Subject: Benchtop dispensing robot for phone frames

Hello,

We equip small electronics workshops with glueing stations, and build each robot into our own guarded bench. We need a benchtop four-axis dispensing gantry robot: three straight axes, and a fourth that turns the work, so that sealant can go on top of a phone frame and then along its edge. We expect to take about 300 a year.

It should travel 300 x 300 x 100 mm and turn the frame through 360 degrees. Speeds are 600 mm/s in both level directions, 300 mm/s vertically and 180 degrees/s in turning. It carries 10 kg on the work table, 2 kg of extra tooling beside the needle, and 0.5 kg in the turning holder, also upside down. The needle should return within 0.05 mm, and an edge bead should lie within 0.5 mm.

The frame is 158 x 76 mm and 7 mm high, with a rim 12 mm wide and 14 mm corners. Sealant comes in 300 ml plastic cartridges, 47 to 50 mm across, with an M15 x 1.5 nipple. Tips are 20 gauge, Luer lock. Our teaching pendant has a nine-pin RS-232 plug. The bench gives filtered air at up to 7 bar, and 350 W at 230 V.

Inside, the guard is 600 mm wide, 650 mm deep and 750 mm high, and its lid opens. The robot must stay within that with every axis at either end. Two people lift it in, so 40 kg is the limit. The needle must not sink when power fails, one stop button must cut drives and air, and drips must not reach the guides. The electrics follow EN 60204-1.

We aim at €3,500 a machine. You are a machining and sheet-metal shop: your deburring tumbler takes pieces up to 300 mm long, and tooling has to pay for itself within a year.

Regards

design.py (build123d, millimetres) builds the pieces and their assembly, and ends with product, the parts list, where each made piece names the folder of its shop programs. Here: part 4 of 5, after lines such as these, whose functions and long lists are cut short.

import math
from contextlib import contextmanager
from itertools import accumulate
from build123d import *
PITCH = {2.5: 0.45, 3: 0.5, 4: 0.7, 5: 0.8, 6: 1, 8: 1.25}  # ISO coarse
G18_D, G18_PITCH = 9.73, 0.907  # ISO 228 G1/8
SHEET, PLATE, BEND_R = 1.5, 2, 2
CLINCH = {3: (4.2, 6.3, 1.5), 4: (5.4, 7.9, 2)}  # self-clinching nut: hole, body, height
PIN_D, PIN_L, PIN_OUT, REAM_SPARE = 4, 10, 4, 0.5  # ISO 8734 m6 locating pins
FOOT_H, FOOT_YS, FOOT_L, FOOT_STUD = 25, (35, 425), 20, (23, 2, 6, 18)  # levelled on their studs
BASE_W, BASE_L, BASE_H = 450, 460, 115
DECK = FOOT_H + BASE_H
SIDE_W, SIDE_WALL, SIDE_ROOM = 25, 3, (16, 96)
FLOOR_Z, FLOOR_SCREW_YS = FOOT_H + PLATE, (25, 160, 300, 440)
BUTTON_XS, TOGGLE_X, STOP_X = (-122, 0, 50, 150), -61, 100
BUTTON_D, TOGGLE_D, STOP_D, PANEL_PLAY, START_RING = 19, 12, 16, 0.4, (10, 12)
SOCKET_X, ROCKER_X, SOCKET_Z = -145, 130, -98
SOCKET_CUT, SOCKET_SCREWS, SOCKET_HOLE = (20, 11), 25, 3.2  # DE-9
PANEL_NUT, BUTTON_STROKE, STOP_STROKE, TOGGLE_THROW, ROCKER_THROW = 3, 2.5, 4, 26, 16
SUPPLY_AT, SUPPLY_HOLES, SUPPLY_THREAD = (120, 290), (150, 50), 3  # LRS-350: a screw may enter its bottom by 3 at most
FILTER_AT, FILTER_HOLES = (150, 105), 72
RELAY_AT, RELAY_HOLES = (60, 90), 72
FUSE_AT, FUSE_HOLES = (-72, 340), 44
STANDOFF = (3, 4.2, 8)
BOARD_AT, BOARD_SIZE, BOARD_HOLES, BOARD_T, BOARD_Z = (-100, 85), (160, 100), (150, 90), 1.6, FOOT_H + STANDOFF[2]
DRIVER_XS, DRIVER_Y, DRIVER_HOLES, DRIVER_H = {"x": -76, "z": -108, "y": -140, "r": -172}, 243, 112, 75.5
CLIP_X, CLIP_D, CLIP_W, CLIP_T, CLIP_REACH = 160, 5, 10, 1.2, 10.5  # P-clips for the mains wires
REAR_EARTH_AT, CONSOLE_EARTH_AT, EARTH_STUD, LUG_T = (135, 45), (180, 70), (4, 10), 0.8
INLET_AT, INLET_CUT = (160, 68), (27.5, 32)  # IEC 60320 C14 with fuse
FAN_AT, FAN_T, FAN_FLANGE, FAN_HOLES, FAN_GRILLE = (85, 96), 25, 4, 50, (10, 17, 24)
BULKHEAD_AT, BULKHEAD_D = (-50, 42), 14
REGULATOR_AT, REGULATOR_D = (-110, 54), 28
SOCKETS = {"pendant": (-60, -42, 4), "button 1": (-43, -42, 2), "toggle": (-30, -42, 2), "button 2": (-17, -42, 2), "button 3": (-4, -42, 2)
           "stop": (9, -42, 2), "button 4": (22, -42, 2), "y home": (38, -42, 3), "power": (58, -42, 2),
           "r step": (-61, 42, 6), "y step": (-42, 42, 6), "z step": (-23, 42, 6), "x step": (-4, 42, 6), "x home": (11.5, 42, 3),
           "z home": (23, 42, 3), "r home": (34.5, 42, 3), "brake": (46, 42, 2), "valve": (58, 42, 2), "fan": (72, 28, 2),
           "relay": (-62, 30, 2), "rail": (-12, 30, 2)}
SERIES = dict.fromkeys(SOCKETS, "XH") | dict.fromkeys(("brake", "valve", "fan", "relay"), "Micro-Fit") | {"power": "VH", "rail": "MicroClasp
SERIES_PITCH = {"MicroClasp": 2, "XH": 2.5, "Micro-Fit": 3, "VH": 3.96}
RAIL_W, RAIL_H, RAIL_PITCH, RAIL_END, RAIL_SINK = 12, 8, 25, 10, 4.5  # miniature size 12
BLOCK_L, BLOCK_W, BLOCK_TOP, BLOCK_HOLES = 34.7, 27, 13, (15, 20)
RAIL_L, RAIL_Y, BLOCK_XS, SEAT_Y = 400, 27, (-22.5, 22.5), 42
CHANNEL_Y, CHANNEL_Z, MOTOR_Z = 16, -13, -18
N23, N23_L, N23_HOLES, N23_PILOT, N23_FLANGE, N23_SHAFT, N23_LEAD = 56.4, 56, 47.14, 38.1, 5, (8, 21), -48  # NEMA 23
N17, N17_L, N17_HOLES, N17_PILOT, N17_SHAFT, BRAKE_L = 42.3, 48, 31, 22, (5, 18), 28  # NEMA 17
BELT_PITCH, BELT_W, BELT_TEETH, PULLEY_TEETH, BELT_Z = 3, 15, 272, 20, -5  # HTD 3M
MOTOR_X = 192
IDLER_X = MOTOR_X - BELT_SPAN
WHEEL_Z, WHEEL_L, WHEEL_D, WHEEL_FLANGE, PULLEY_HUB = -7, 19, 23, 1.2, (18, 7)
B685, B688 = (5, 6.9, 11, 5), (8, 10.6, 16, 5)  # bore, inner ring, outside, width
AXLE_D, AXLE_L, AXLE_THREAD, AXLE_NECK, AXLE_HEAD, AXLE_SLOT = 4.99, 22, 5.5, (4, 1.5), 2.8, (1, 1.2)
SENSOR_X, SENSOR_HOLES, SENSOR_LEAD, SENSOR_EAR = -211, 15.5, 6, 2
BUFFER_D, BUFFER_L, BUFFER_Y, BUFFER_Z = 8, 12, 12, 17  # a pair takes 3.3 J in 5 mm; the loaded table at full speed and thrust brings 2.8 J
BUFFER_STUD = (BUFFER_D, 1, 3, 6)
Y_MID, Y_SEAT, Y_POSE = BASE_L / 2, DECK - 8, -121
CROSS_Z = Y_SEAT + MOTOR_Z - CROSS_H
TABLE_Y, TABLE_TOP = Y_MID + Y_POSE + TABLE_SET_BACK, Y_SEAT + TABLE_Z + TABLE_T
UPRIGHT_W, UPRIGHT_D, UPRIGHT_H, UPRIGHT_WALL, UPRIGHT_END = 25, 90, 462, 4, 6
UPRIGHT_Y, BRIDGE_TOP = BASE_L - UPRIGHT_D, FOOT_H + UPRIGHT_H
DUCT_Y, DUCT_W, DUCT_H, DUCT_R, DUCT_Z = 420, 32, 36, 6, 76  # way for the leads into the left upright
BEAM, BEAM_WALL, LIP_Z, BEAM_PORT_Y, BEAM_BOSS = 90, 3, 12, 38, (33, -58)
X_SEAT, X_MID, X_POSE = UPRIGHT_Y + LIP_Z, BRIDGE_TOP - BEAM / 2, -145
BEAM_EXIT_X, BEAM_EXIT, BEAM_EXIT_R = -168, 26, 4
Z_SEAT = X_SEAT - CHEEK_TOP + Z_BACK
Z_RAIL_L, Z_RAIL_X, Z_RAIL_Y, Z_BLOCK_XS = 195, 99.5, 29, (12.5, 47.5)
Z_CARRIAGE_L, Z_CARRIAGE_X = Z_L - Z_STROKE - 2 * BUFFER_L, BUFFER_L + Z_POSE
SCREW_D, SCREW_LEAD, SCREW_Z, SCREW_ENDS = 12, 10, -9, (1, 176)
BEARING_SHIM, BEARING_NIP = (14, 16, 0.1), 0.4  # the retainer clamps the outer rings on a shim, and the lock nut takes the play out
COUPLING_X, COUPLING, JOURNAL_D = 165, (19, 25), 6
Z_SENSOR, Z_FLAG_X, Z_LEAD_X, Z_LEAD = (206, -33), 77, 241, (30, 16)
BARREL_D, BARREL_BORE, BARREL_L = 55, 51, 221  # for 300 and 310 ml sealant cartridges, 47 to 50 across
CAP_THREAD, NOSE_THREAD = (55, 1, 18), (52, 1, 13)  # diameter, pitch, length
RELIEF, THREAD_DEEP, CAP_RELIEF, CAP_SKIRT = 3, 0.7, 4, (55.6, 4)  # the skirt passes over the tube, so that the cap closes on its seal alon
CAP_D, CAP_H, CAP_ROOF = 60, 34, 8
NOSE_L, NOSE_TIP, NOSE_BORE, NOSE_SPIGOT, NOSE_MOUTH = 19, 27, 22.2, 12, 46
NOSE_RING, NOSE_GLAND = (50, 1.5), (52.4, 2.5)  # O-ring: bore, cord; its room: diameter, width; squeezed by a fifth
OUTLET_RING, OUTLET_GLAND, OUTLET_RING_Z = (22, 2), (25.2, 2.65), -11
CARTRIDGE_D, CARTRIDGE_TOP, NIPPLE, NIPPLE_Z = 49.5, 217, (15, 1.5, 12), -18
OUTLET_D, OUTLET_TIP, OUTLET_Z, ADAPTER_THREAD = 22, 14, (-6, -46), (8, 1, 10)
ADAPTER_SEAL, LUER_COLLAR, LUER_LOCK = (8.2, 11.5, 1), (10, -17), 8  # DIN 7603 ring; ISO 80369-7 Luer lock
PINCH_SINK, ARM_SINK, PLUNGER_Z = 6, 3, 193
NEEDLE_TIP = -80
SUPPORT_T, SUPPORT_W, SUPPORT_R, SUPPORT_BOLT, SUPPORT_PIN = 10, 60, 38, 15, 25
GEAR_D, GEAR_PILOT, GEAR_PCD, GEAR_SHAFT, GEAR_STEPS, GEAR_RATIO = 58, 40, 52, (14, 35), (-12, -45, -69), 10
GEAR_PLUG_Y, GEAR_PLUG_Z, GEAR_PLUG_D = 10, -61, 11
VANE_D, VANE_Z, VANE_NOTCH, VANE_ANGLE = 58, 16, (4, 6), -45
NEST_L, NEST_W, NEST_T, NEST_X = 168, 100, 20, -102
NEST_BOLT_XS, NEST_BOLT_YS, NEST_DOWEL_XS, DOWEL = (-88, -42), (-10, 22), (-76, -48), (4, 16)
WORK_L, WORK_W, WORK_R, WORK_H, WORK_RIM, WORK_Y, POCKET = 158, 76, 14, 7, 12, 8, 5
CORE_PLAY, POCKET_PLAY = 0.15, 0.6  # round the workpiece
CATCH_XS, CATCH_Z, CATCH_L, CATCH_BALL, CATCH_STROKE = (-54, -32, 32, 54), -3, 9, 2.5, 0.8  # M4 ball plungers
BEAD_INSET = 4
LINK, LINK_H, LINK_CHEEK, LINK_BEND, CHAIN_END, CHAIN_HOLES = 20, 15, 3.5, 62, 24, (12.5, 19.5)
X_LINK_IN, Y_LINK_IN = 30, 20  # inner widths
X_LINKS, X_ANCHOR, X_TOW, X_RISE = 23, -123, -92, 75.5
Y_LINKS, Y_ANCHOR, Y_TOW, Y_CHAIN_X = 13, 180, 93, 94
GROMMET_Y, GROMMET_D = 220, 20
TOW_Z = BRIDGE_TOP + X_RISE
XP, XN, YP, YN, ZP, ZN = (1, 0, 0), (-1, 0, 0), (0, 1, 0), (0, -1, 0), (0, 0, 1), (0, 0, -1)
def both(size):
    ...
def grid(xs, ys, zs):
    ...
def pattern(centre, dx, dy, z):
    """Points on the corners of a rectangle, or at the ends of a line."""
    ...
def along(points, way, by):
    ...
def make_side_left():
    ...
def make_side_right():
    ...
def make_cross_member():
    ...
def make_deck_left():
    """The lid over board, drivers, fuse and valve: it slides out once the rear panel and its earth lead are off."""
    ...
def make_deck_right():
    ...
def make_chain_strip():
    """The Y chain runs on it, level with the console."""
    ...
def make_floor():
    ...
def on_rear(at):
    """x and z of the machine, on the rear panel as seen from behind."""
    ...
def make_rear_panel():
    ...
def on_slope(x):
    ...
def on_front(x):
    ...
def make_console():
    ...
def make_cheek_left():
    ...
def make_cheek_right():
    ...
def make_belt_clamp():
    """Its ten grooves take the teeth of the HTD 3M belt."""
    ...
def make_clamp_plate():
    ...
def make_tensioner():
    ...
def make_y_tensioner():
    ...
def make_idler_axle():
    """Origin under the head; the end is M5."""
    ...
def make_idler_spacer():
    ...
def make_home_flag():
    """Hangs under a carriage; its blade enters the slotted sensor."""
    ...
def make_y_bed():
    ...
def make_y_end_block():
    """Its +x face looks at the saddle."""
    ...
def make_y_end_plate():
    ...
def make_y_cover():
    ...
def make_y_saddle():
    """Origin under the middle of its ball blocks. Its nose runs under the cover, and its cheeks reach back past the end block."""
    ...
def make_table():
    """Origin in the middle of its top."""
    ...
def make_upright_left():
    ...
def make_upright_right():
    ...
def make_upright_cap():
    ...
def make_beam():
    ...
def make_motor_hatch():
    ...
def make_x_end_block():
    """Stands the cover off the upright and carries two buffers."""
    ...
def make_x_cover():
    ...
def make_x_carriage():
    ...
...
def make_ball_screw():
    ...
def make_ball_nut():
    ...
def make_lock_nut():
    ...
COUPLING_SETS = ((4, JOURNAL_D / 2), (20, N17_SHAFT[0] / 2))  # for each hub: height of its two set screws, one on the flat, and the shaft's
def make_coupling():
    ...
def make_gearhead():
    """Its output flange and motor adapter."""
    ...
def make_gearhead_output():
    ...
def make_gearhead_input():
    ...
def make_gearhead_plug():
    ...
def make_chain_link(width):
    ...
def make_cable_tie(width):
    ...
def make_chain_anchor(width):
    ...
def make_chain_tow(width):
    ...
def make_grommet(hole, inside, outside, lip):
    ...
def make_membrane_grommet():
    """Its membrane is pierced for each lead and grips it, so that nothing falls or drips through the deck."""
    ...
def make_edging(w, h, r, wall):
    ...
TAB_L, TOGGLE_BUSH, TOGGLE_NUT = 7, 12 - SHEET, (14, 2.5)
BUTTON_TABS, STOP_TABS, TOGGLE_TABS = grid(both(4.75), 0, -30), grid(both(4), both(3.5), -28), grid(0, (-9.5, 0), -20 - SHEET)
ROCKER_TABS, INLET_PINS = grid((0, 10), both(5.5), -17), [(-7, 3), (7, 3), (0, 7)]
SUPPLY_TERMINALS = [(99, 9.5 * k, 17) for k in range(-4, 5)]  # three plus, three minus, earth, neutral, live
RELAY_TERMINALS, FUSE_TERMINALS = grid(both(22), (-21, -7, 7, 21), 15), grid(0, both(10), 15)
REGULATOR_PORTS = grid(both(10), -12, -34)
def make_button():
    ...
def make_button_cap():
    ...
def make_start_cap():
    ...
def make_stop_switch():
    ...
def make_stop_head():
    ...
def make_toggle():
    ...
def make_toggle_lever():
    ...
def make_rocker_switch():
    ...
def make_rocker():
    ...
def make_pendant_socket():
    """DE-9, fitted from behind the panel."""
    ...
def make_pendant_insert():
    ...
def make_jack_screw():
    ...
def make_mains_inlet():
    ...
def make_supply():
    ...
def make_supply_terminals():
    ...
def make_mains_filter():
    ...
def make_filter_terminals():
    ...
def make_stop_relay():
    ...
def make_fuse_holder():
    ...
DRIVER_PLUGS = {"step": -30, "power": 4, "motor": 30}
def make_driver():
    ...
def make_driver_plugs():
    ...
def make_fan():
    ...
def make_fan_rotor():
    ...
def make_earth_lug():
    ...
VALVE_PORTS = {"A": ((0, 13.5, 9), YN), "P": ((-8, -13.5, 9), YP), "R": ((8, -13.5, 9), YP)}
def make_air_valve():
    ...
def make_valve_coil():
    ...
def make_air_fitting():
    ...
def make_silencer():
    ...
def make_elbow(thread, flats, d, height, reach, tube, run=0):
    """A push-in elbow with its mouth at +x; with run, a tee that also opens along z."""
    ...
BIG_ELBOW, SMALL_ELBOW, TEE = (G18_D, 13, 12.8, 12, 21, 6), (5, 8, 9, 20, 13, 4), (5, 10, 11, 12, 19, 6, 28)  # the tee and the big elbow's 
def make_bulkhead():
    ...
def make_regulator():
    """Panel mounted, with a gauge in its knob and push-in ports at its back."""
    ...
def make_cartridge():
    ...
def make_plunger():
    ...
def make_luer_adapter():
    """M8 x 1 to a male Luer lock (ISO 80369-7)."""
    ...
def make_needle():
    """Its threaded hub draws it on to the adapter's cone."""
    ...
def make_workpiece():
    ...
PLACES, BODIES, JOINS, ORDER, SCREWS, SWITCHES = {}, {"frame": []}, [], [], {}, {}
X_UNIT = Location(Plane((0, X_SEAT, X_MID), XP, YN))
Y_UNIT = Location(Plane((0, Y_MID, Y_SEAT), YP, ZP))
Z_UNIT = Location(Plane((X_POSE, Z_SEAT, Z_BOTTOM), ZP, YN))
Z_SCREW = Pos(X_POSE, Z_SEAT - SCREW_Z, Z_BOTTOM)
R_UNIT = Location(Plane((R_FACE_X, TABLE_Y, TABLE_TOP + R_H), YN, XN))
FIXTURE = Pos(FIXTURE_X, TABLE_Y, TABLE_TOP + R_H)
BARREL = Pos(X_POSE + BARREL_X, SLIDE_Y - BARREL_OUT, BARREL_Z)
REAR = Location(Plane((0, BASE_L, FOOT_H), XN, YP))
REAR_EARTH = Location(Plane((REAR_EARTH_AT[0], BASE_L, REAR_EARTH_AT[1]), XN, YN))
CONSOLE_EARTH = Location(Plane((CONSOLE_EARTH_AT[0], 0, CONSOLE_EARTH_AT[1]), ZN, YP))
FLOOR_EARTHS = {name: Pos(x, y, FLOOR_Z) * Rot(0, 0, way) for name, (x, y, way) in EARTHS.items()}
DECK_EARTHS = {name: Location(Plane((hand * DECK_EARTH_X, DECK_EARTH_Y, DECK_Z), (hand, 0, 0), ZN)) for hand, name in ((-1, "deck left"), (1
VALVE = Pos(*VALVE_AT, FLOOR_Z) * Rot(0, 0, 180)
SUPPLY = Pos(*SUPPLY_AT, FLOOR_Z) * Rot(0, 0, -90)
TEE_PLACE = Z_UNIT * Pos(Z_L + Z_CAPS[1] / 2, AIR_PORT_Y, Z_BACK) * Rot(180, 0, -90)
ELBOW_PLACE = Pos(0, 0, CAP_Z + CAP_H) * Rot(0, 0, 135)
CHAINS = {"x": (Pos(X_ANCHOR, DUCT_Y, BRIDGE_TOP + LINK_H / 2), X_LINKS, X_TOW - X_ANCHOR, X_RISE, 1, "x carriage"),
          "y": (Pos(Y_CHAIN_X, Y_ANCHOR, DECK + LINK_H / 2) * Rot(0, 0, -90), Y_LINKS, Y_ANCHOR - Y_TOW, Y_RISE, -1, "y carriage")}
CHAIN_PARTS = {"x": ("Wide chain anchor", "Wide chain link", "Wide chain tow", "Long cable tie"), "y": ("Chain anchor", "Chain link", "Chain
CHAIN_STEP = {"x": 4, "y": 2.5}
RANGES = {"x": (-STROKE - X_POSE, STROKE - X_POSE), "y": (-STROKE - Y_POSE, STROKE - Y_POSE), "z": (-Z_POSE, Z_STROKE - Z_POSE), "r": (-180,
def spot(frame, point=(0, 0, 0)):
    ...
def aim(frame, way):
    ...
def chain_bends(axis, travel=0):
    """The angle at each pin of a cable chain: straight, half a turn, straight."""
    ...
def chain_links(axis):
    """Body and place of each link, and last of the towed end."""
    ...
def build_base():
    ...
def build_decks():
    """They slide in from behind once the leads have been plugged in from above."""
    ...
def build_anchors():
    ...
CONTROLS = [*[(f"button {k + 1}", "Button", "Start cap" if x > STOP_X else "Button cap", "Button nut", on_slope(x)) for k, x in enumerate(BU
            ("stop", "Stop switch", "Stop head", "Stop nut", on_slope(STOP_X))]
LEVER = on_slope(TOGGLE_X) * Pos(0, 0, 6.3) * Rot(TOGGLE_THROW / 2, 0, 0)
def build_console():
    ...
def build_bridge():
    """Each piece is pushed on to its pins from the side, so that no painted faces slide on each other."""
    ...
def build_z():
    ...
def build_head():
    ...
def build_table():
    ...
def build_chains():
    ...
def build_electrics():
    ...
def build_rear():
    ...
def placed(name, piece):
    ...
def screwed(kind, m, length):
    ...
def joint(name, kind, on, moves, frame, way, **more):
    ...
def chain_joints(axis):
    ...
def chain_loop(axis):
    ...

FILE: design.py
def glue_cycle():
    """A bead round the frame's groove, then one along its edge with the nest tilted. The chains roll with the axes."""
    needle, work = spot(BARREL, (0, 0, NEEDLE_TIP)), spot(FIXTURE, (NEST_X, WORK_Y + CORE_PLAY, WORK_H - POCKET))
    left, right = (work[0] - needle[0] + x for x in both(WORK_L / 2 - BEAD_INSET))
    rear, front = (needle[1] - work[1] + y for y in both(WORK_W / 2 - BEAD_INSET))
    down, up, cut, tilt = work[2] + 1 - needle[2], RANGES["z"][1] - 2, 6, 60
    edge = spot(FIXTURE * Rot(tilt, 0, 0), (0, WORK_Y + CORE_PLAY + WORK_W / 2, WORK_H - POCKET))
    edge_y, edge_z = needle[1] - edge[1], edge[2] + 1 - needle[2]
    moves = [({"x": left, "y": rear + cut}, 0.3), ({"z": down}, 0.3), ({"x": left + cut, "y": rear}, 0.05), ({"x": right - cut}, 0.6),
             ({"x": right, "y": rear + cut}, 0.05), ({"y": front - cut}, 0.3), ({"x": right - cut, "y": front}, 0.05), ({"x": left + cut}, 0.6),
             ({"x": left, "y": front - cut}, 0.05), ({"y": rear + cut}, 0.3), ({"z": up}, 0.4), ({"y": edge_y, "r": tilt}, 0.6), ({"z": edge_z}, 0.2),
             ({"x": right}, 0.7), ({"z": up}, 0.2), ({"x": 0, "y": 0, "r": 0}, 1), ({"z": 0}, 0.3)]
    pose, show = dict.fromkeys(RANGES, 0), []
    links = {axis: list(zip(chain_links(axis), chain_bends(axis)))[:-1] for axis in CHAINS}
    for goal, seconds in moves:
        count = max([math.ceil(abs(goal[axis] - pose[axis]) / CHAIN_STEP[axis]) for axis in CHAINS if axis in goal], default=1)
        for k in range(1, count + 1):
            move = {axis: pose[axis] + (goal[axis] - pose[axis]) * k / count for axis in goal}
            for axis in [axis for axis in CHAINS if axis in goal]:
                move.update({body: bend - drawn for ((body, _), drawn), bend in zip(links[axis], chain_bends(axis, move[axis])) if body != "frame"})
            show.append({"move": {name: round(value, 3) for name, value in move.items()}, "seconds": round(seconds / count, 3), "steady": count > 1})
        pose.update(goal)
    return show


# ================================================================ harness and air lines
BEND = 3.5  # radius of a bend, in diameters
WIRE, POWER, FEED = 1.4, 2.4, 3  # 0.34, 1 and 1.5 mm2
SIGNAL, STEP_LEAD, MOTOR_LEAD, SLEEVED, TUBE = 3.2, 4.5, 5, 6, 6
FLEX_CORE, FLEX_LEAD = 1.8, 2.5  # chain-grade 0.5 mm2 core and 3 x 0.08 mm2 lead: the Y chain bends them at 11 and 8 diameters
LUG_MOUTH = (18, 0, 2.5)
HIGH_LANE, LOW_LANE = 125, 74  # over and under the cross members
RISER_X, RISER_Z, EXIT_X = -(BASE_W + UPRIGHT_W) / 2, FOOT_H + DUCT_Z, BEAM_EXIT_X - 4
R_CORES = {"r a1": -2.4, "r a2": 0.4, "r b1": 3.2, "r b2": 6}
R_LEADS = {"r home": FLEX_LEAD, **dict.fromkeys(R_CORES, FLEX_CORE)}
# across duct and chain; in a chain the lines lie 1 or more apart
LANES = {"x home": -13.2, "air": -8, "z motor": -1.2, "brake": 4, "z home": 8.2, "x motor": 12.4, "r home": -5.6, "r sleeve": 1.8, **R_CORES}
RED, DARK, BROWN, BLUE, EARTH, GREY = "red plastic", "black rubber", "brown plastic", "blue plastic", "#8db52a plastic", "grey plastic"


def run(d, points, body="frame"):
    """Straight runs from corner to corner, with a bend at each."""
    points = [Vector(*p) for p in points]
    ways = [(b - a).normalized() for a, b in zip(points, points[1:])]
    marks = [(points[0], ways[0])]
    for p, a, b in zip(points[1:], ways, ways[1:]):
        reach = BEND * d * math.tan(math.radians(a.get_angle(b)) / 2)
        marks += [(p - a * reach, a), (p + b * reach, b)]
    return [[body, [round(v, 2) for v in p], [round(v, 3) for v in way]] for p, way in marks + [(points[-1], ways[-1])]]


def cable(d, finish, *parts):
    """Each part is a list of corners on the frame, or a run made ready."""
    return {"d": d, "finish": finish, "through": [mark for part in parts for mark in (part if isinstance(part[0][0], str) else run(d, part))]}


def over(point, z):
    return point[0], point[1], z


def pin(name, shift=0):
    return BOARD_AT[0] + SOCKETS[name][0] + SERIES_PITCH[SERIES[name]] * shift, BOARD_AT[1] + SOCKETS[name][1], BOARD_Z + BOARD_T


def plug(axis, name, shift=0):
    return DRIVER_XS[axis], DRIVER_Y + DRIVER_PLUGS[name] + shift, FLOOR_Z + DRIVER_H


def supply_terminal(k):
    return spot(SUPPLY, SUPPLY_TERMINALS[k])


def relay_terminal(k):
    return spot(Pos(*RELAY_AT, FLOOR_Z), RELAY_TERMINALS[k])


def hop(start, end, z, *between):
    return [start, over(start, z), *[over(p, z) for p in between], over(end, z), end]


def in_chain(axis, lane):
    return [[body, spot(at, (LINK / 2, LANES[lane], 0)), aim(at, XP)] for body, at in chain_links(axis)]


def riser(lane):
    """Up the left upright and into the beam."""
    return [(RISER_X, DUCT_Y + LANES[lane], z) for z in (RISER_Z, X_MID)]


def to_x_chain(lane):
    y, z = DUCT_Y + LANES[lane], BRIDGE_TOP + LINK_H / 2
    return [*riser(lane), (EXIT_X, y, X_MID), (EXIT_X, y, z), (X_ANCHOR - LINK / 2, y, z)]


def mains_wiring():
    live, neutral, earth = (spot(REAR * Pos(*on_rear(INLET_AT), SHEET), (x, y, -32)) for x, y in INLET_PINS)
    out_n, out_l, in_n, in_l = (spot(Pos(0, 0, DECK) * on_front(ROCKER_X), p) for p in along(ROCKER_TABS, ZN, 9))
    line_n, load_n, line_l, load_l = pattern(FILTER_AT, 24, FILTER_HOLES, FLOOR_Z + 18)
    for_supply, for_inlet, for_rear, for_console, *for_decks, rear, console = (spot(at, LUG_MOUTH) for at in (*FLOOR_EARTHS.values(), REAR_EARTH, CONSOLE_EARTH))
    for finish, inlet, on, off, line, load, k in ((BROWN, live, in_l, out_l, line_l, load_l, 8), (BLUE, neutral, in_n, out_n, line_n, load_n, 7)):
        end = supply_terminal(k)
        clipped = grid(CLIP_X + math.copysign(CLIP_D / 4, inlet[0] - CLIP_X), (395, 155), CROSS_Z - CLIP_T - CLIP_D / 2)
        yield cable(POWER, finish, [inlet, (inlet[0], 420, inlet[2]), *clipped, (inlet[0], 30, inlet[2]), (on[0], -4, on[2]), on])
        yield cable(POWER, finish, [off, (off[0], 25, off[2]), (line[0], 55, line[2]), line])
        yield cable(POWER, finish, [load, (load[0], 152, load[2]), (end[0], 170, 60), over(end, 60), end])
    yield cable(POWER, EARTH, [earth, (earth[0], 414, earth[2]), (135, 414, earth[2]), (80, *for_inlet[1:]), for_inlet])
    yield cable(POWER, EARTH, [rear, (105, *rear[1:]), (70, *for_rear[1:]), for_rear])
    yield cable(POWER, EARTH, [supply_terminal(6), over(supply_terminal(6), 64), (110, 404, 64), (75, *for_supply[1:]), for_supply])
    yield cable(POWER, EARTH, [console, over(console, for_console[2]), for_console])
    for at, stud in zip(DECK_EARTHS.values(), for_decks):
        knee = spot(at * Pos(12, 0), LUG_MOUTH)
        yield cable(POWER, EARTH, [spot(at, LUG_MOUTH), knee, over(knee, stud[2]), stud])


def power_wiring():
    fused, unfused = (spot(Pos(*FUSE_AT, FLOOR_Z), p) for p in FUSE_TERMINALS)
    yield cable(POWER, RED, hop(supply_terminal(2), unfused, 61))
    yield cable(WIRE, GREY, hop(relay_terminal(5), pin("relay", 0.5), 73))
    for pole, (finish, source, corner) in enumerate(((RED, fused, (-35, 300, 60)), (DARK, supply_terminal(4), (10, 140, 69)))):
        yield cable(FEED, finish, hop(supply_terminal(3 * pole), relay_terminal(7 - pole), 58 + 4 * pole))
        yield cable(WIRE, finish, hop(source, pin("power", pole - 0.5), corner[2], corner))
        yield cable(WIRE, finish, hop(relay_terminal(2 * pole), pin("rail", pole - 0.5), 50 + 2 * pole))
        for k, axis in enumerate(DRIVER_XS):
            start, end = relay_terminal(2 * pole + k // 2), plug(axis, "power", 6 * pole - 3)
            top = HIGH_LANE - 9 + 2.6 * k
            yield cable(POWER, finish, [start, over(start, 56 + 2.6 * k), (5 * pole, 150, 56 + 2.6 * k), (5 * pole + 3 * k, end[1], 56 + 2.6 * k), (-60, end[1], top), over(end, top), end])


def control_wiring():
    tabs_of = {"Button": BUTTON_TABS, "Stop switch": STOP_TABS, "Toggle": TOGGLE_TABS}
    for row, (name, kind, at) in enumerate([(name, fixed, at) for name, fixed, _, _, at in CONTROLS] + [("toggle", "Toggle", on_slope(TOGGLE_X))]):
        for k, tab in enumerate(tabs_of[kind]):
            start, knee = (spot(Pos(0, 0, DECK) * at, over(tab, z)) for z in (tab[2] - TAB_L, -46))
            end, z = pin(name, 0.5 - k) if k < 2 else (pin("relay", -0.5), relay_terminal(4))[k - 2], 53 + 3.2 * row + 1.6 * k
            yield cable(WIRE, RED if k % 2 else GREY, [start, knee, over(knee, z), over(end, z), end])
    start = spot(Pos(0, 0, DECK) * on_front(SOCKET_X), (0, 0, -10))
    yield cable(SIGNAL, GREY, [start, (start[0], -5, start[2]), (start[0], 20, 50), over(pin("pendant"), 50), pin("pendant")])
    for axis in DRIVER_XS:
        yield cable(STEP_LEAD, GREY, hop(pin(f"{axis} step"), plug(axis, "step"), HIGH_LANE))
    yield cable(SIGNAL, DARK, hop(pin("valve"), spot(VALVE, (47, 22, 17)), 56, (pin("valve")[0], 316), (-150, 316)))
    fan = (FAN_AT[0] - 30, BASE_L - FAN_T / 2, FAN_AT[1] - 15)
    yield cable(SIGNAL, DARK, [pin("fan"), over(pin("fan"), 50), (42, 170, 50), (42, fan[1], 50), (42, *fan[1:]), fan])


def axis_wiring():
    def from_driver(axis):
        start = plug(axis, "motor")
        return [start, over(start, HIGH_LANE), (start[0], DUCT_Y + LANES[f"{axis} motor"], HIGH_LANE)]

    def from_board(name, x, z=LOW_LANE):
        return [pin(name), over(pin(name), z), (x, 180, z), (x, DUCT_Y + LANES[name], z)]

    def from_x_chain(d, lane, *points):
        y, z = DUCT_Y + LANES[lane], TOW_Z + LINK_H / 2
        return in_chain("x", lane) + run(d, [(X_TOW - LINK, y, z), (points[0][0], y, z), *points], "x carriage")

    def to_y_chain(lane, low):
        x, z = Y_CHAIN_X + LANES[lane], DECK + LINK_H / 2
        return [(x, GROMMET_Y, low), (x, GROMMET_Y, z), (x, Y_ANCHOR + LINK / 2, z)]

    def on_table(d, lane, y, *points):
        x, z = Y_CHAIN_X + LANES[lane], TABLE_TOP + LINK_H / 2
        return run(d, [(x, Y_TOW + LINK / 2, z), (x, y, z), *points], "y carriage")

    x_plug, y_plug = (spot(unit, (MOTOR_X - N23 / 2 - 2, 0, MOTOR_Z + N23_LEAD)) for unit in (X_UNIT, Y_UNIT))
    x_home, y_home = (spot(unit, (SENSOR_X, RAIL_Y, 0)) for unit in (X_UNIT, Y_UNIT))
    yield cable(MOTOR_LEAD, DARK, [*from_driver("x"), *riser("x motor"), (60, DUCT_Y + LANES["x motor"], X_MID), (120, *x_plug[1:]), x_plug])
    yield cable(SIGNAL, GREY, [*from_board("x home", -57), *riser("x home"), (x_home[0], DUCT_Y + LANES["x home"], x_home[2]), x_home])
    start = plug("y", "motor")
    yield cable(MOTOR_LEAD, DARK, [*hop(start, (start[0], 309, y_plug[2]), HIGH_LANE), (0, 309, y_plug[2]), y_plug])
    yield cable(SIGNAL, GREY, hop(pin("y home"), y_home, 80))

    z_motor, z_brake = (spot(Z_SCREW, (x, N17 / 2, Z_LEAD_X + z)) for x, z in ((0, -6), (-3, 8)))
    z_home = spot(Z_UNIT, (*Z_SENSOR, 0))
    for d, finish, lane, start, end in ((MOTOR_LEAD, DARK, "z motor", from_driver("z"), z_motor), (SIGNAL, DARK, "brake", from_board("brake", -49), z_brake)):
        yield cable(d, finish, start + to_x_chain(lane), from_x_chain(d, lane, (end[0], 370, end[2]), end))
    yield cable(SIGNAL, DARK, from_board("z home", -53, LOW_LANE + 5) + to_x_chain("z home"), from_x_chain(SIGNAL, "z home", (-153, 400, 530), (z_home[0], 368, z_home[2]), z_home))

    r_plug = spot(R_UNIT, ((N23 + SLEEVED) / 2 + 2, 3, GEAR_STEPS[2] + N23_LEAD))
    sleeve = on_table(SLEEVED, "r sleeve", 133, (128, 120, 232), (165, 122, 240), r_plug)  # gathers the R motor's four cores where they no longer flex
    yield cable(SLEEVED, DARK, sleeve)
    for lane in R_CORES:
        shift = LANES[lane] - LANES["r sleeve"]
        (start,), y = along([plug("r", "motor")], XP, shift), 320 - shift
        yield cable(FLEX_CORE, DARK, [start, over(start, HIGH_LANE), (start[0], y, HIGH_LANE), (-60, y, 100), (30, y, 100), *to_y_chain(lane, 100)], in_chain("y", lane)[:-1], sleeve)
    r_home = [spot(R_UNIT * Rot(0, 0, VANE_ANGLE), (r, 0, SUPPORT_T + 7)) for r in (50, 44)]
    yield cable(FLEX_LEAD, DARK, [pin("r home"), over(pin("r home"), 79), (45, 150, 79), *to_y_chain("r home", 79)], in_chain("y", "r home")[:-1],
                on_table(FLEX_LEAD, "r home", 110, (Y_CHAIN_X + LANES["r home"], 119, 200), *r_home))

    inlet = spot(REAR * Pos(*on_rear(BULKHEAD_AT), SHEET), (0, 0, -12))
    port_in, port_out = (spot(REAR * Pos(*on_rear(REGULATOR_AT), SHEET), p) for p in along(REGULATOR_PORTS, ZP, 8))
    valve_in, valve_out = spot(VALVE, *along([VALVE_PORTS["P"][0]], YN, 12)), spot(VALVE, *along([VALVE_PORTS["A"][0]], (0, BIG_ELBOW[3], 14), 1))
    tee_in, tee_out = [spot(TEE_PLACE, (0, 0, z)) for z in (35, 21)], spot(TEE_PLACE, (12, 0, TEE[3]))
    knee, cap = (spot(BARREL * ELBOW_PLACE, (x, 0, BIG_ELBOW[3])) for x in (58.5, 14))
    drop, rise = (knee[0], *tee_out[1:]), (knee[0], Z_SEAT, knee[2])  # a loop hangs beside the Z housing; its foot rides at half the stroke but is listed on the carriage
    yield cable(TUBE, BLUE, [inlet, (inlet[0], 403, inlet[2]), (port_in[0], 403, port_in[2]), port_in])
    yield cable(TUBE, BLUE, [port_out, (port_out[0], 420, port_out[2]), (valve_in[0], 395, valve_in[2]), valve_in])
    yield cable(TUBE, DARK, [valve_out, over(valve_out, 79), (valve_out[0], DUCT_Y + LANES["air"], 79), *to_x_chain("air")], from_x_chain(TUBE, "air", *tee_in))
    yield cable(TUBE, DARK, run(TUBE, [tee_out, drop, over(drop, 505), over(rise, 505), over(rise, 528)], "x carriage"),
                run(TUBE, [over(rise, 574), rise, knee, cap], "z slide"))


# ================================================================ bill of materials
EXTRUDED, BAR, ALU_SHEET, STEEL_SHEET = "aluminium 6063-T6", "aluminium 6061-T6", "aluminium 5052-H32", "steel DC01"
WHITE, SILVER, BLACK = "#ececef paint", "aluminium", "#141414 paint"
MADE = [
    (EXTRUDED, WHITE, ["Side left", "Side right", "Upright left", "Upright right", "Beam", "X cover", "Z housing", "Z cover"]),
    (EXTRUDED, SILVER, ["Y bed", "Y cover"]),
    (BAR, SILVER, ["Cross member", "Belt clamp", "Tensioner", "Y tensioner", "Y end block", "Y saddle", "Table", "X end block", "X carriage", "Z bottom cap", "Z top cap",
                   "Z motor plate", "Z bearing block", "Nut bracket", "Z carriage", "Slide plate", "Barrel saddle", "Barrel clamp", "Guide arm",
                   "Needle guide", "Barrel nose", "R support", "R hub"]),
    (BAR, BLACK, ["Barrel", "Barrel cap"]),
    (ALU_SHEET, "#cbcdd3 paint", ["Deck left", "Deck right"]),
    (ALU_SHEET, WHITE, ["Upright cap", "Motor hatch"]),
    (ALU_SHEET, SILVER, ["Y end plate"]),
    (STEEL_SHEET, WHITE, ["Console", "Cheek left", "Cheek right", "Rear panel", "Chain bracket"]),
    (STEEL_SHEET, "zinc steel", ["Floor", "Clamp plate", "Bearing retainer"]),
    ("stainless steel 304", "stainless steel", ["Home flag", "Homing disc"]),
    ("alloy steel 42CrMo4", "blackened steel", ["Idler axle"]),
    ("stainless steel 303", "stainless steel", ["Idler spacer", "Outlet"]),
    ("phenolic laminate", "#96371c plastic", ["Nest", "Fixture shelf"]),
    ("phenolic laminate", "#7a4324 plastic", ["Fixture end"]),
    ("phenolic laminate", "#d39a38 plastic", ["Nest core"]),
    ("acetal (POM)", "#cbcdd3 plastic", ["Chain strip"]),
    ("rubber NBR", "black rubber", ["Cap seal"]),
    ("FR4", "green plastic", ["Motion board"]),
]


def threads(male, d, points, way, length, pitch=None):
    return [{"male": male, "d": d, "pitch": pitch or PITCH[d], "from": list(p), "to": list(q)} for p, q in zip(points, along(points, way, length))]


def coaxial(male, d, pitch, z0, z1):
    return threads(male, d, [(0, 0, z0)], ZP, z1 - z0, pitch)


def bought(name, material, finish, grams, tapped=None, **more):
    return {"bought": name, "material": material, "finish": finish, "grams": grams, **({"threads": tapped} if tapped else {}), **more}


def bill_of_materials():
    pieces = {name: {"folder": name.lower().replace(" ", "_"), "material": material, "finish": finish} for material, finish, names in MADE for name in names}
    for name, planned in {
        "Barrel": coaxial(True, *CAP_THREAD[:2], BARREL_L - 1, BARREL_L - CAP_THREAD[2]) + coaxial(False, *NOSE_THREAD[:2], RELIEF, NOSE_THREAD[2]),
        "Barrel cap": coaxial(False, *CAP_THREAD[:2], CAP_SKIRT[1], CAP_H - CAP_ROOF - CAP_RELIEF) + coaxial(False, G18_D, G18_PITCH, CAP_H, CAP_H - CAP_ROOF),
        "Barrel nose": coaxial(True, *NOSE_THREAD[:2], NOSE_SPIGOT, RELIEF),
        "Outlet": coaxial(False, *NIPPLE[:2], OUTLET_Z[0], NIPPLE_Z + RELIEF) + coaxial(False, *ADAPTER_THREAD[:2], OUTLET_Z[1], OUTLET_Z[1] + ADAPTER_THREAD[2]),
        "Idler axle": coaxial(True, 5, PITCH[5], -AXLE_L, AXLE_THREAD - AXLE_L),
        **dict.fromkeys(("Tensioner", "Y tensioner"), coaxial(False, 5, PITCH[5], WHEEL_Z, CHANNEL_Z)),
    }.items():
        pieces[name]["threads"] = planned
    for name, (kind, m, length) in SCREWS.items():
        pieces[name] = {"bought": f"{STANDARDS[kind]} M{m}x{length}", "finish": "blackened steel" if kind in ("Black", "Set") else "stainless steel"}

    steel, alloy, brass, nylon, black = "steel C45", "aluminium 6061-T6", "brass C360", "PA6", "black plastic"
    stepper = "stepper motor NEMA 23, 56 x 56, shaft 8, 1.2 N m, 2.8 A, for belt drives: 150 N across the shaft"
    z_stepper = "stepper motor NEMA 17, 42 x 48, shaft 5 x 18, 0.55 N m, 2 A, with 24 V power-off brake of 0.25 N m"
    gearhead, ball_screw, guide = "planetary gearbox 10:1 for NEMA 23, 14 mm keyed shaft", "ball screw 1210 with machined end, nut and lock nut", "linear guide MGN12C"
    foot, buffer = "rubber foot with stud 25 x 20, M6 x 18, 26 kg", f"polyurethane rubber buffer {BUFFER_D} x {BUFFER_L}, 90 Shore A, M3 stud"
    button, stop, toggle = "push button switch 19 mm, momentary, 5 A", "emergency stop switch 16 mm, latching, 2 NC, 24 V 3 A", "toggle switch M12, on-off, 10 A"
    rocker, socket, driver, fan = "rocker switch KCD4, two-pole, 250 V 16 A", "D-sub socket DE-9", "stepper driver DM542E, 20 to 50 V, 4.2 A", "fan 60 x 25, 24 V 2 W"
    valve, bulkhead, regulator = "solenoid valve 3/2, G1/8, 24 V 3 W", "push-in bulkhead union 6 mm", "panel pressure regulator with gauge, 0.5 to 7 bar"
    supply, mains_filter = "power supply LRS-350-24, 230 V to 24 V 14.6 A", "mains filter 250 V 6 A"
    cartridge, catch, g18 = "silicone cartridge 300 ml, filled", "ball plunger M4 x 9, slot, steel, 4 to 9 N", coaxial(True, G18_D, G18_PITCH, 0, -6)
    return pieces | {
        **{f"Nylon nut M{m}": {"bought": f"ISO10511 M{m}"} for m in (3, 4)},
        **{f"Clinch nut M{m}": {"bought": f"CLINCH M{m}"} for m in CLINCH},
        "Foot nut": {"bought": f"ISO4035 M{FOOT_STUD[2]}"},
        "Dowel": bought("half-length grooved pin ISO 8745, {} x {}".format(*DOWEL), "stainless steel 303", "stainless steel", 1.6),
        "Locating pin": bought(f"hardened dowel pin {PIN_D} m6 x {PIN_L}, steel, ISO 8734", "hardened steel, 60 HRC", "ground steel", 0.99),
        "Wire clip": bought(f"nylon P-clip {CLIP_D} mm, {CLIP_W} wide, M4, black", nylon, black, 0.6, flexible=True),
        "Bearing shim": bought("shim ring {} x {} x {}".format(*BEARING_SHIM), "stainless steel 304", "stainless steel", 0.04),
        "Nose ring": {"bought": "ORING {}x{}".format(*NOSE_RING)},
        "Outlet ring": {"bought": "ORING {}x{}".format(*OUTLET_RING)},
        "Standoff": {"bought": f"STANDOFF M3x{STANDOFF[2]}"},
        "Earth stud": {"bought": "STUD M{}x{}".format(*EARTH_STUD)},
        **{f"Bearing {size} {ring}": {"bought": f"BEARING {size}"} for size in (685, 688) for ring in ("inner", "outer")},
        "Foot": bought(foot, "rubber", "black rubber", 9),
        "Foot stud": bought(foot, steel, "zinc steel", 10, coaxial(True, 6, PITCH[6], 0, FOOT_STUD[3])),
        "Buffer": bought(buffer, "rubber", "black rubber", 0.5),
        "Buffer stud": bought(buffer, steel, "zinc steel", 0.7, coaxial(True, 3, PITCH[3], 0, BUFFER_STUD[3])),
        "Long rail": bought(guide, "bearing steel 100Cr6", "steel", 260),
        "Short rail": bought(guide, "bearing steel 100Cr6", "steel", 127),
        "Ball block": bought(guide, "bearing steel 100Cr6", "steel", 34, threads(False, 3, pattern((0, 0), *BLOCK_HOLES, BLOCK_TOP), ZN, 3.5)),
        "Stepper": bought(stepper, steel, BLACK, 680),
        "Stepper shaft": bought(stepper, steel, "steel", 24),
        "Z stepper": bought(z_stepper, steel, BLACK, 360, threads(False, 3, pattern((0, 0), N17_HOLES, N17_HOLES, 0), ZN, 4.5)),
        "Z stepper shaft": bought(z_stepper, steel, "steel", 9),
        "Z brake": bought(z_stepper, steel, "zinc steel", 170),
        "Pulley": bought("timing pulley HTD 3M, 20 teeth, 8 bore", alloy, SILVER, 14,
                         [t for way in (XP, YP) for t in threads(False, 4, along([(0, 0, PULLEY_SET_Z)], way, N23_SHAFT[0] / 2), way, 5)]),
        "Idler": bought("toothed idler pulley HTD 3M, 20 teeth", alloy, SILVER, 9),
        "Belt": bought("timing belt, round teeth of 3 mm pitch, 816 long, 15 wide", "rubber CR", "black rubber", 30, flexible=True),
        "Ball screw": bought(ball_screw, "bearing steel 100Cr6", "steel", 135, coaxial(True, 8, 1, COUPLING_X - 0.5, BEARING_END - 1)),
        "Ball nut": bought(ball_screw, "bearing steel 100Cr6", "steel", 105),
        "Lock nut": bought(ball_screw, steel, "blackened steel", 4, coaxial(False, 8, 1, 0, 7)),
        "Coupling": bought("beam coupling 19 x 25, bores 5 and 6", alloy, SILVER, 15,
                           [t for z, _ in COUPLING_SETS for way in (XP, YP) for t in threads(False, 4, along([(0, 0, z)], way, -COUPLING[0] / 2), way, 6.5)]),
        "Gearhead": bought(gearhead, alloy, SILVER, 480, threads(False, 5, along(GEAR_BOLTS, ZN, SUPPORT_T), ZN, 11)
                           + threads(False, 4, pattern((0, 0), N23_HOLES, N23_HOLES, GEAR_STEPS[2]), ZP, 8)),
        "Gearhead ring": bought(gearhead, steel, BLACK, 175),
        "Gearhead output": bought(gearhead, steel, "steel", 130, coaxial(False, 5, PITCH[5], GEAR_SHAFT[1], GEAR_SHAFT[1] - 12)),
        "Gearhead input": bought(gearhead, steel, "steel", 65, threads(False, 4, [(-0.5, GEAR_PLUG_Y, GEAR_PLUG_Z)], XN, 10)),
        "Gearhead plug": bought(gearhead, "TPE", black, 0.3),
        "Home sensor": bought("slotted photo sensor 24 V, NPN, with lead", "PC", black, 4),
        "R sensor": bought("slotted photo sensor 24 V, NPN, side mount, with lead", "PC", black, 4),
        **{name: bought(f"cable chain 10 x {width} with end brackets", "PA6-GF30", black, grams)
           for axis, width, masses in (("x", X_LINK_IN, (4.8, 4, 4.8)), ("y", Y_LINK_IN, (4, 3.5, 4))) for name, grams in zip(CHAIN_PARTS[axis], masses)},
        "Cable tie": bought("cable tie 2.5 x 100, nylon, 80 N", nylon, black, 0.3, flexible=True),
        "Long cable tie": bought("cable tie 2.5 x 150, nylon, 80 N", nylon, black, 0.4, flexible=True),
        "Grommet": bought("rubber membrane grommet for a 20 mm hole, 1.5 mm panel", "rubber", "black rubber", 1.9),
        "Small grommet": bought("rubber grommet for a 6 mm hole, 6 x 4, 1.5 mm panel", "rubber", "black rubber", 0.2),
        **{f"{place} edging": bought(f"rubber grommet strip for a {wall} mm edge, {length} long", "rubber EPDM", "black rubber", 1)
           for place, wall, length in (("Side", SIDE_WALL, 126), ("Lower", SIDE_WALL + UPRIGHT_WALL, 126), ("Upper", UPRIGHT_WALL, 126), ("Beam", BEAM_WALL, 97))},
        "Button": bought(button, "stainless steel 304", "stainless steel", 18, coaxial(True, BUTTON_D, 1, 0, -16)),
        "Button cap": bought(button, "stainless steel 304", "stainless steel", 3),
        "Start cap": bought(button, "stainless steel 304", "stainless steel", 3),
        "Button nut": bought(button, brass, "chrome", 3, coaxial(False, BUTTON_D, 1, 0, PANEL_NUT)),
        "Stop switch": bought(stop, nylon, "chrome", 12, coaxial(True, STOP_D, 1, 0, -9.5)),
        "Stop head": bought(stop, "PC", "#c8202e plastic", 6),
        "Stop nut": bought(stop, nylon, black, 1, coaxial(False, STOP_D, 1, 0, PANEL_NUT)),
        "Toggle": bought(toggle, "bakelite", "chrome", 22, coaxial(True, TOGGLE_D, 1, TOGGLE_BUSH, -SHEET)),
        "Toggle lever": bought(toggle, brass, "chrome", 4),
        "Toggle nut": bought(toggle, brass, "chrome", 1.2, coaxial(False, TOGGLE_D, 1, 0, TOGGLE_NUT[1])),
        "Rocker switch": bought(rocker, nylon, black, 12),
        "Rocker": bought(rocker, "PC", "#b0201e plastic", 2),
        "Pendant socket": bought(socket, STEEL_SHEET, "zinc steel", 6, threads(False, 3, pattern((0, 0), SOCKET_SCREWS, 0, -SHEET), ZN, 3)),
        "Pendant insert": bought(socket, "PBT-GF30", "#2c6cb0 plastic", 2),
        "Jack screw": bought("D-sub jack post M3", brass, "chrome", 1, coaxial(True, 3, PITCH[3], 0, -5)),
        "Mains inlet": bought("mains inlet IEC 60320 C14 with slow 5 A fuse, 250 V", nylon, black, 16),
        "Mains filter": bought(mains_filter, STEEL_SHEET, "zinc steel", 130),
        "Filter terminals": bought(mains_filter, nylon, black, 1),
        "Supply": bought(supply, alloy, SILVER, 735, threads(False, 4, pattern((0, 0), *SUPPLY_HOLES, 0), ZP, SUPPLY_THREAD)),
        "Supply terminals": bought(supply, nylon, black, 25),
        "Stop relay": bought("relay module, coil 24 V, contact 30 A, with a tungsten pre-contact for 500 A of inrush", nylon, "#2f5fa8 plastic", 85),
        "Fuse holder": bought("covered fuse holder 5 x 20 with 2 A fuse", nylon, black, 9),
        "Driver": bought(driver, alloy, BLACK, 215),
        "Driver plugs": bought(driver, nylon, "#3f9b55 plastic", 15),
        "Fan": bought(fan, "PBT-GF30", black, 35),
        "Fan rotor": bought(fan, "PBT-GF30", black, 20),
        "Earth lug": bought("ring terminal M4", "copper", "zinc steel", 1.5),
        "Air valve": bought(valve, alloy, SILVER, 55, [t for point, way in VALVE_PORTS.values() for t in threads(False, G18_D, [point], way, 8, G18_PITCH)]),
        "Valve coil": bought(valve, nylon, black, 55),
        "Air fitting": bought("push-in fitting G1/8, 6 mm", brass, "chrome", 10, g18),
        "Air elbow": bought("push-in elbow G1/8, 6 mm", "PBT-GF30", black, 11, g18),
        "Silencer": bought("silencer G1/8", "sintered bronze", "brass", 8, g18),
        "Air tee": bought("push-in run tee M5, 6 mm", "PBT-GF30", black, 8, coaxial(True, 5, PITCH[5], 0, -3.5)),
        "Spare outlet": bought("self-sealing push-in elbow M5, 4 mm", "PBT-GF30", black, 5, coaxial(True, 5, PITCH[5], 0, -3.5)),
        "Bulkhead": bought(bulkhead, brass, "chrome", 22, coaxial(True, BULKHEAD_D, 1, 0, -20)),
        "Bulkhead nut": bought(bulkhead, brass, "chrome", 3, coaxial(False, BULKHEAD_D, 1, 0, PANEL_NUT)),
        "Regulator": bought(regulator, "PBT-GF30", black, 95, coaxial(True, REGULATOR_D, 1, 7, -SHEET)),
        "Regulator nut": bought(regulator, "acetal (POM)", black, 2, coaxial(False, REGULATOR_D, 1, 0, PANEL_NUT)),
        "Cartridge": bought(cartridge, "HDPE", "white plastic", 345, coaxial(True, *NIPPLE[:2], NIPPLE_Z, NIPPLE_Z + NIPPLE[2])),
        "Plunger": bought(cartridge, "HDPE", "white plastic", 5),
        "Sealing ring": bought("flat sealing ring DIN 7603 8 x 11.5 x 1, aluminium", "aluminium 1050-H14", SILVER, 0.15),
        "Luer adapter": bought("Luer lock adapter M8 x 1", "stainless steel 303", "stainless steel", 13, coaxial(True, *ADAPTER_THREAD[:2], 8, 0)),
        "Needle": bought("tapered dispensing tip 20 gauge, Luer lock", "PP", "#d9708f plastic", 0.3),
        "Catch": bought(catch, "mild steel S235", "blackened steel", 0.7, coaxial(True, 4, PITCH[4], -CATCH_L, 0)),
        "Catch ball": bought(catch, "bearing steel 100Cr6", "steel", 0.06),
        "Workpiece": bought("phone frame, the customer's workpiece", "PC", black, 30, prop=True),
    }


if __name__ == "__main__":
    for build in (build_base, build_console, build_electrics, build_bridge, build_decks, build_anchors, build_z, build_head, build_table, build_chains, build_rear):
        build()
    assembly = Compound(children=[
        *placed("Side left", make_side_left()),  # Side left
        *placed("Cross member", make_cross_member()),  # Cross member
        *placed("Side right", make_side_right()),  # Side right
        *placed("Locating pin", make_locating_pin()),  # Locating pin
        *placed("Wire clip", make_wire_clip()),  # Wire clip
        *placed("Foot", make_foot()),  # Foot
        *placed("Foot stud", make_stud_plate(*FOOT_STUD)),  # Foot stud
        *placed("Foot nut", make_nut(6, 10, 3)),  # Foot nut
        *placed("Y bed", make_y_bed()),  # Y bed
        *placed("Long rail", make_rail(RAIL_L)),  # Long rail
        *placed("Stepper", make_stepper()),  # Stepper
        *placed("Stepper shaft", make_motor_shaft(*N23_SHAFT)),  # Stepper shaft
        *placed("Pulley", make_pulley()),  # Pulley
        *placed("Tensioner", make_tensioner()),  # Tensioner

        *placed("Y tensioner", make_y_tensioner()),  # Y tensioner
        *placed("Idler", make_idler()),  # Idler
        *placed("Bearing 685 inner", make_inner_ring(*B685)),  # Bearing 685 inner
        *placed("Bearing 685 outer", make_outer_ring(*B685)),  # Bearing 685 outer
        *placed("Idler spacer", make_idler_spacer()),  # Idler spacer
        *placed("Idler axle", make_idler_axle()),  # Idler axle
        *placed("Belt", make_belt()),  # Belt
        *placed("Belt clamp", make_belt_clamp()),  # Belt clamp
        *placed("Clamp plate", make_clamp_plate()),  # Clamp plate
        *placed("Ball block", make_ball_block()),  # Ball block
        *placed("Home sensor", make_home_sensor()),  # Home sensor
        *placed("Y saddle", make_y_saddle()),  # Y saddle
        *placed("Home flag", make_home_flag()),  # Home flag
        *placed("Y end block", make_y_end_block()),  # Y end block
        *placed("Buffer", make_buffer()),  # Buffer
        *placed("Buffer stud", make_stud_plate(*BUFFER_STUD)),  # Buffer stud
        *placed("Y cover", make_y_cover()),  # Y cover
        *placed("Y end plate", make_y_end_plate()),  # Y end plate
        *placed("Deck left", make_deck_left()),  # Deck left
        *placed("Deck right", make_deck_right()),  # Deck right
        *placed("Grommet", make_membrane_grommet()),  # Grommet
        *placed("Chain strip", make_chain_strip()),  # Chain strip
        *placed("Nylon nut M3", make_nylon_nut(3, 5.5, 2.4, 4)),  # Nylon nut M3
        *placed("Console", make_console()),  # Console
        *placed("Cheek left", make_cheek_left()),  # Cheek left
        *placed("Clinch nut M4", make_clinch_nut(4)),  # Clinch nut M4
        *placed("Cheek right", make_cheek_right()),  # Cheek right
        *placed("Earth stud", make_pin(*EARTH_STUD)),  # Earth stud
        *placed("Earth lug", make_earth_lug()),  # Earth lug
        *placed("Nylon nut M4", make_nylon_nut(4, 7, 3.2, 5)),  # Nylon nut M4
        *placed("Button", make_button()),  # Button
        *placed("Button cap", make_button_cap()),  # Button cap
        *placed("Start cap", make_start_cap()),  # Start cap
        *placed("Button nut", make_nut(BUTTON_D, 22, PANEL_NUT)),  # Button nut
        *placed("Stop switch", make_stop_switch()),  # Stop switch
        *placed("Stop head", make_stop_head()),  # Stop head
        *placed("Stop nut", make_nut(STOP_D, 19, PANEL_NUT)),  # Stop nut
        *placed("Toggle", make_toggle()),  # Toggle
        *placed("Toggle lever", make_toggle_lever()),  # Toggle lever
        *placed("Toggle nut", make_nut(TOGGLE_D, *TOGGLE_NUT)),  # Toggle nut
        *placed("Rocker switch", make_rocker_switch()),  # Rocker switch
        *placed("Rocker", make_rocker()),  # Rocker
        *placed("Pendant socket", make_pendant_socket()),  # Pendant socket
        *placed("Pendant insert", make_pendant_insert()),  # Pendant insert
        *placed("Jack screw", make_jack_screw()),  # Jack screw
        *placed("Beam", make_beam()),  # Beam
        *placed("X carriage", make_x_carriage()),  # X carriage
        *placed("Motor hatch", make_motor_hatch()),  # Motor hatch
        *placed("Upright left", make_upright_left()),  # Upright left
        *placed("Upright cap", make_upright_cap()),  # Upright cap
        *placed("Upright right", make_upright_right()),  # Upright right
        *placed("X end block", make_x_end_block()),  # X end block
        *placed("X cover", make_x_cover()),  # X cover
        *placed("Side edging", make_edging(DUCT_W, DUCT_H, DUCT_R, SIDE_WALL)),  # Side edging
        *placed("Lower edging", make_edging(DUCT_W, DUCT_H, DUCT_R, SIDE_WALL + UPRIGHT_WALL)),  # Lower edging
        *placed("Upper edging", make_edging(DUCT_W, DUCT_H, DUCT_R, UPRIGHT_WALL)),  # Upper edging
        *placed("Beam edging", make_edging(BEAM_EXIT, BEAM_EXIT, BEAM_EXIT_R, BEAM_WALL)),  # Beam edging
        *placed("Z housing", make_z_housing()),  # Z housing
        *placed("Short rail", make_rail(Z_RAIL_L)),  # Short rail
        *placed("Small grommet", make_grommet(SENSOR_LEAD, 4, 9, 1.5)),  # Small grommet
        *placed("Ball screw", make_ball_screw()),  # Ball screw
        *placed("Ball nut", make_ball_nut()),  # Ball nut
        *placed("Nut bracket", make_nut_bracket()),  # Nut bracket
        *placed("Z bearing block", make_z_bearing_block()),  # Z bearing block
        *placed("Bearing 688 inner", make_inner_ring(*B688)),  # Bearing 688 inner
        *placed("Bearing 688 outer", make_outer_ring(*B688)),  # Bearing 688 outer
        *placed("Bearing shim", make_ring(*BEARING_SHIM)),  # Bearing shim
        *placed("Bearing retainer", make_bearing_retainer()),  # Bearing retainer
        *placed("Lock nut", make_lock_nut()),  # Lock nut
        *placed("Coupling", make_coupling()),  # Coupling
        *placed("Z stepper", make_z_stepper()),  # Z stepper
        *placed("Z brake", make_z_brake()),  # Z brake
        *placed("Z stepper shaft", make_motor_shaft(*N17_SHAFT)),  # Z stepper shaft
        *placed("Z motor plate", make_z_motor_plate()),  # Z motor plate
        *placed("Chain bracket", make_chain_bracket()),  # Chain bracket
        *placed("Clinch nut M3", make_clinch_nut(3)),  # Clinch nut M3
        *placed("Z carriage", make_z_carriage()),  # Z carriage
        *placed("Z bottom cap", make_z_bottom_cap()),  # Z bottom cap
        *placed("Z top cap", make_z_top_cap()),  # Z top cap
        *placed("Z cover", make_z_cover()),  # Z cover
        *placed("Spare outlet", make_elbow(*SMALL_ELBOW)),  # Spare outlet
        *placed("Air tee", make_elbow(*TEE)),  # Air tee
        *placed("Slide plate", make_slide_plate()),  # Slide plate
        *placed("Barrel saddle", make_barrel_saddle()),  # Barrel saddle
        *placed("Guide arm", make_guide_arm()),  # Guide arm
        *placed("Needle guide", make_needle_guide()),  # Needle guide
        *placed("Barrel", make_barrel()),  # Barrel
        *placed("Barrel nose", make_barrel_nose()),  # Barrel nose
        *placed("Nose ring", make_o_ring(*NOSE_RING)),  # Nose ring
        *placed("Outlet ring", make_o_ring(*OUTLET_RING)),  # Outlet ring
        *placed("Cartridge", make_cartridge()),  # Cartridge
        *placed("Plunger", make_plunger()),  # Plunger
        *placed("Outlet", make_outlet()),  # Outlet
        *placed("Sealing ring", make_ring(*ADAPTER_SEAL)),  # Sealing ring
        *placed("Luer adapter", make_luer_adapter()),  # Luer adapter
        *placed("Needle", make_needle()),  # Needle
        *placed("Barrel cap", make_barrel_cap()),  # Barrel cap
        *placed("Cap seal", make_cap_seal()),  # Cap seal
        *placed("Air elbow", make_elbow(*BIG_ELBOW)),  # Air elbow
        *placed("Barrel clamp", make_barrel_clamp()),  # Barrel clamp
        *placed("Table", make_table()),  # Table
        *placed("R support", make_r_support()),  # R support
        *placed("Gearhead", make_gearhead()),  # Gearhead
        *placed("Gearhead ring", make_ring(GEAR_D - 8, GEAR_D, GEAR_STEPS[0] - GEAR_STEPS[1])),  # Gearhead ring
        *placed("Gearhead output", make_gearhead_output()),  # Gearhead output
        *placed("Gearhead input", make_gearhead_input()),  # Gearhead input
        *placed("Gearhead plug", make_gearhead_plug()),  # Gearhead plug
        *placed("R hub", make_r_hub()),  # R hub
        *placed("Homing disc", make_homing_disc()),  # Homing disc
        *placed("R sensor", make_r_sensor()),  # R sensor
        *placed("Fixture shelf", make_fixture_shelf()),  # Fixture shelf
        *placed("Dowel", make_dowel()),  # Dowel
        *placed("Fixture end", make_fixture_end()),  # Fixture end
        *placed("Nest", make_nest()),  # Nest
        *placed("Nest core", make_nest_core()),  # Nest core
        *placed("Catch", make_catch()),  # Catch
        *placed("Catch ball", make_catch_ball()),  # Catch ball
        *placed("Workpiece", make_workpiece()),  # Workpiece
        *placed("Chain anchor", make_chain_anchor(Y_LINK_IN)),  # Chain anchor
        *placed("Chain tow", make_chain_tow(Y_LINK_IN)),  # Chain tow
        *placed("Chain link", make_chain_link(Y_LINK_IN)),  # Chain link
        *placed("Cable tie", make_cable_tie(Y_LINK_IN)),  # Cable tie
        *placed("Wide chain anchor", make_chain_anchor(X_LINK_IN)),  # Wide chain anchor
        *placed("Wide chain tow", make_chain_tow(X_LINK_IN)),  # Wide chain tow
        *placed("Wide chain link", make_chain_link(X_LINK_IN)),  # Wide chain link
        *placed("Long cable tie", make_cable_tie(X_LINK_IN)),  # Long cable tie
        *placed("Floor", make_floor()),  # Floor
        *placed("Standoff", make_ring(*STANDOFF)),  # Standoff
        *placed("Supply", make_supply()),  # Supply
        *placed("Supply terminals", make_supply_terminals()),  # Supply terminals
        *placed("Air valve", make_air_valve()),  # Air valve
        *placed("Valve coil", make_valve_coil()),  # Valve coil
        *placed("Air fitting", make_air_fitting()),  # Air fitting
        *placed("Silencer", make_silencer()),  # Silencer
        *placed("Mains filter", make_mains_filter()),  # Mains filter
        *placed("Filter terminals", make_filter_terminals()),  # Filter terminals
        *placed("Stop relay", make_stop_relay()),  # Stop relay
        *placed("Fuse holder", make_fuse_holder()),  # Fuse holder
        *placed("Driver", make_driver()),  # Driver
        *placed("Driver plugs", make_driver_plugs()),  # Driver plugs
        *placed("Motion board", make_motion_board()),  # Motion board
        *placed("Rear panel", make_rear_panel()),  # Rear panel
        *placed("Mains inlet", make_mains_inlet()),  # Mains inlet
        *placed("Fan", make_fan()),  # Fan
        *placed("Fan rotor", make_fan_rotor()),  # Fan rotor
        *placed("Bulkhead", make_bulkhead()),  # Bulkhead
        *placed("Bulkhead nut", make_nut(BULKHEAD_D, 17, PANEL_NUT)),  # Bulkhead nut
        *placed("Regulator", make_regulator()),  # Regulator
        *placed("Regulator nut", make_nut(REGULATOR_D, 34, PANEL_NUT)),  # Regulator nut
        *screwed("Black", 2.5, 6),  # Black screw M2.5x6
        *screwed("Black", 3, 8),  # Black screw M3x8
        *screwed("Black", 3, 10),  # Black screw M3x10
        *screwed("Black", 3, 12),  # Black screw M3x12
        *screwed("Black", 3, 16),  # Black screw M3x16
        *screwed("Black", 4, 10),  # Black screw M4x10
        *screwed("Black", 4, 12),  # Black screw M4x12
        *screwed("Black", 4, 16),  # Black screw M4x16
        *screwed("Black", 4, 20),  # Black screw M4x20
        *screwed("Black", 4, 35),  # Black screw M4x35
        *screwed("Black", 5, 12),  # Black screw M5x12
        *screwed("Black", 5, 16),  # Black screw M5x16
        *screwed("Black", 5, 20),  # Black screw M5x20
        *screwed("Black", 5, 40),  # Black screw M5x40
        *screwed("Button", 3, 6),  # Button screw M3x6
        *screwed("Button", 3, 8),  # Button screw M3x8
        *screwed("Button", 3, 10),  # Button screw M3x10
        *screwed("Button", 3, 25),  # Button screw M3x25
        *screwed("Button", 4, 5),  # Button screw M4x5
        *screwed("Button", 4, 6),  # Button screw M4x6
        *screwed("Button", 4, 8),  # Button screw M4x8
        *screwed("Button", 4, 12),  # Button screw M4x12
        *screwed("Cap", 4, 10),  # Cap screw M4x10
        *screwed("Cap", 6, 16),  # Cap screw M6x16
        *screwed("Flat", 3, 6),  # Flat screw M3x6
        *screwed("Flat", 3, 10),  # Flat screw M3x10
        *screwed("Flat", 4, 10),  # Flat screw M4x10
        *screwed("Set", 4, 5),  # Set screw M4x5
        *screwed("Set", 4, 6),  # Set screw M4x6
    ])

    AXES = {"x": X_UNIT, "y": Y_UNIT}
    ON_DECK = Pos(0, 0, DECK)
    product = {
        "name": "Benchtop four-axis dispensing gantry robot",
        "yearly": 300,
        "pieces": bill_of_materials(),
        "bodies": BODIES,
        "joins": JOINS,
        "joints": [
            joint("x", "slide", "frame", "x carriage", X_UNIT * Pos(X_POSE, 0, RAIL_H), XP, range=RANGES["x"]),
            joint("y", "slide", "frame", "y carriage", Y_UNIT * Pos(Y_POSE, 0, RAIL_H), XP, range=RANGES["y"]),
            joint("z", "slide", "x carriage", "z slide", Z_UNIT * Pos(Z_CARRIAGE_X + sum(Z_BLOCK_XS) / 2, 0, RAIL_H), XP, range=RANGES["z"]),
            joint("r", "hinge", "y carriage", "fixture", R_UNIT, ZN, range=RANGES["r"]),
            *[joint(f"{axis} rotor", "hinge", "frame", f"{axis} rotor", unit * Pos(MOTOR_X, 0, MOTOR_Z), ZN) for axis, unit in AXES.items()],
            *[joint(f"{axis} idler", "hinge", "frame", f"{axis} idler", unit * Pos(IDLER_X, 0), ZN) for axis, unit in AXES.items()],
            joint("z rotor", "hinge", "x carriage", "z rotor", Z_SCREW * Pos(0, 0, BEARING_END - B688[3]), ZP),
            joint("r rotor", "hinge", "y carriage", "r rotor", R_UNIT * Pos(0, 0, GEAR_STEPS[2]), ZN),
            # The stop button latches; the other four are not held but spring back
            *[joint(name, "slide", "frame", name, ON_DECK * at, ZN, range=[0, STOP_STROKE if name == "stop" else BUTTON_STROKE],
                    holds_by=SWITCHES[name]) for name, *_, at in CONTROLS],
            joint("toggle", "hinge", "frame", "toggle", ON_DECK * LEVER, XN, range=[0, TOGGLE_THROW], holds_by=["Toggle-1", "Toggle lever-1"]),
            joint("rocker", "hinge", "frame", "rocker", ON_DECK * on_front(ROCKER_X), YN, range=[0, ROCKER_THROW], holds_by=["Rocker switch-1", "Rocker-1"]),
            joint("plunger", "slide", "z slide", "plunger", BARREL * Pos(0, 0, PLUNGER_Z), ZN, range=[0, PLUNGER_Z - NOSE_SPIGOT - RELIEF], holds_by="load"),
            joint("unload", "slide", "fixture", "workpiece", FIXTURE * Pos(NEST_X, WORK_Y), ZP, range=[0, 15], loose=True),
            *chain_joints("x"), *chain_joints("y"),
        ],
        "stops": [{"joint": axis, "at": end, "between": [carriage, f"Buffer-{first + 2 * k}"]}
                  for axis, carriage, first in (("y", "Y saddle-1", 1), ("x", "X carriage-1", 5), ("z", "Z carriage-1", 9)) for k, end in enumerate(RANGES[axis])],
        "loops": [chain_loop(axis) for axis in CHAINS],
        "couples": [
            *[couple for axis, k in (("y", 1), ("x", 2)) for couple in (
                {"follows": f"{axis} rotor", "drive": axis, "ratio": 360 / (PULLEY_TEETH * BELT_PITCH), "between": [f"Pulley-{k}", f"Belt clamp-{k}"], "belt": f"Belt-{k}"},
                {"follows": f"{axis} idler", "drive": f"{axis} rotor", "ratio": 1, "between": [f"Idler-{k}", f"Pulley-{k}"], "belt": f"Belt-{k}"})],
            {"follows": "z rotor", "drive": "z", "ratio": -360 / SCREW_LEAD, "between": ["Ball screw-1", "Ball nut-1"], "unit": True},
            {"follows": "r rotor", "drive": "r", "ratio": GEAR_RATIO, "between": ["Gearhead input-1", "Gearhead output-1"], "unit": True},
        ],
        # Rated: half the holding torque on a 9.55 mm radius (X, Y, at half the motor's current) or through 10:1 (R); a third of it, at 1,800 rpm, through the 10 mm lead (Z).
        # The Z brake holds 157 N, against 44 N of slide, full barrel and payload, through a flat on each shaft in the coupling.
        "drives": [
            {"joint": "x", "by": ["Stepper-2", "Stepper shaft-2"], "rated": 30, "peak": 60, "speed": 600},
            {"joint": "y", "by": ["Stepper-1", "Stepper shaft-1"], "rated": 30, "peak": 60, "speed": 600},
            {"joint": "z", "by": ["Z stepper-1", "Z stepper shaft-1"], "rated": 100, "peak": 300, "speed": 300, "brake": True},
            {"joint": "r", "by": ["Stepper-3", "Stepper shaft-3"], "rated": 5.5, "peak": 8.5, "speed": 180},
        ],
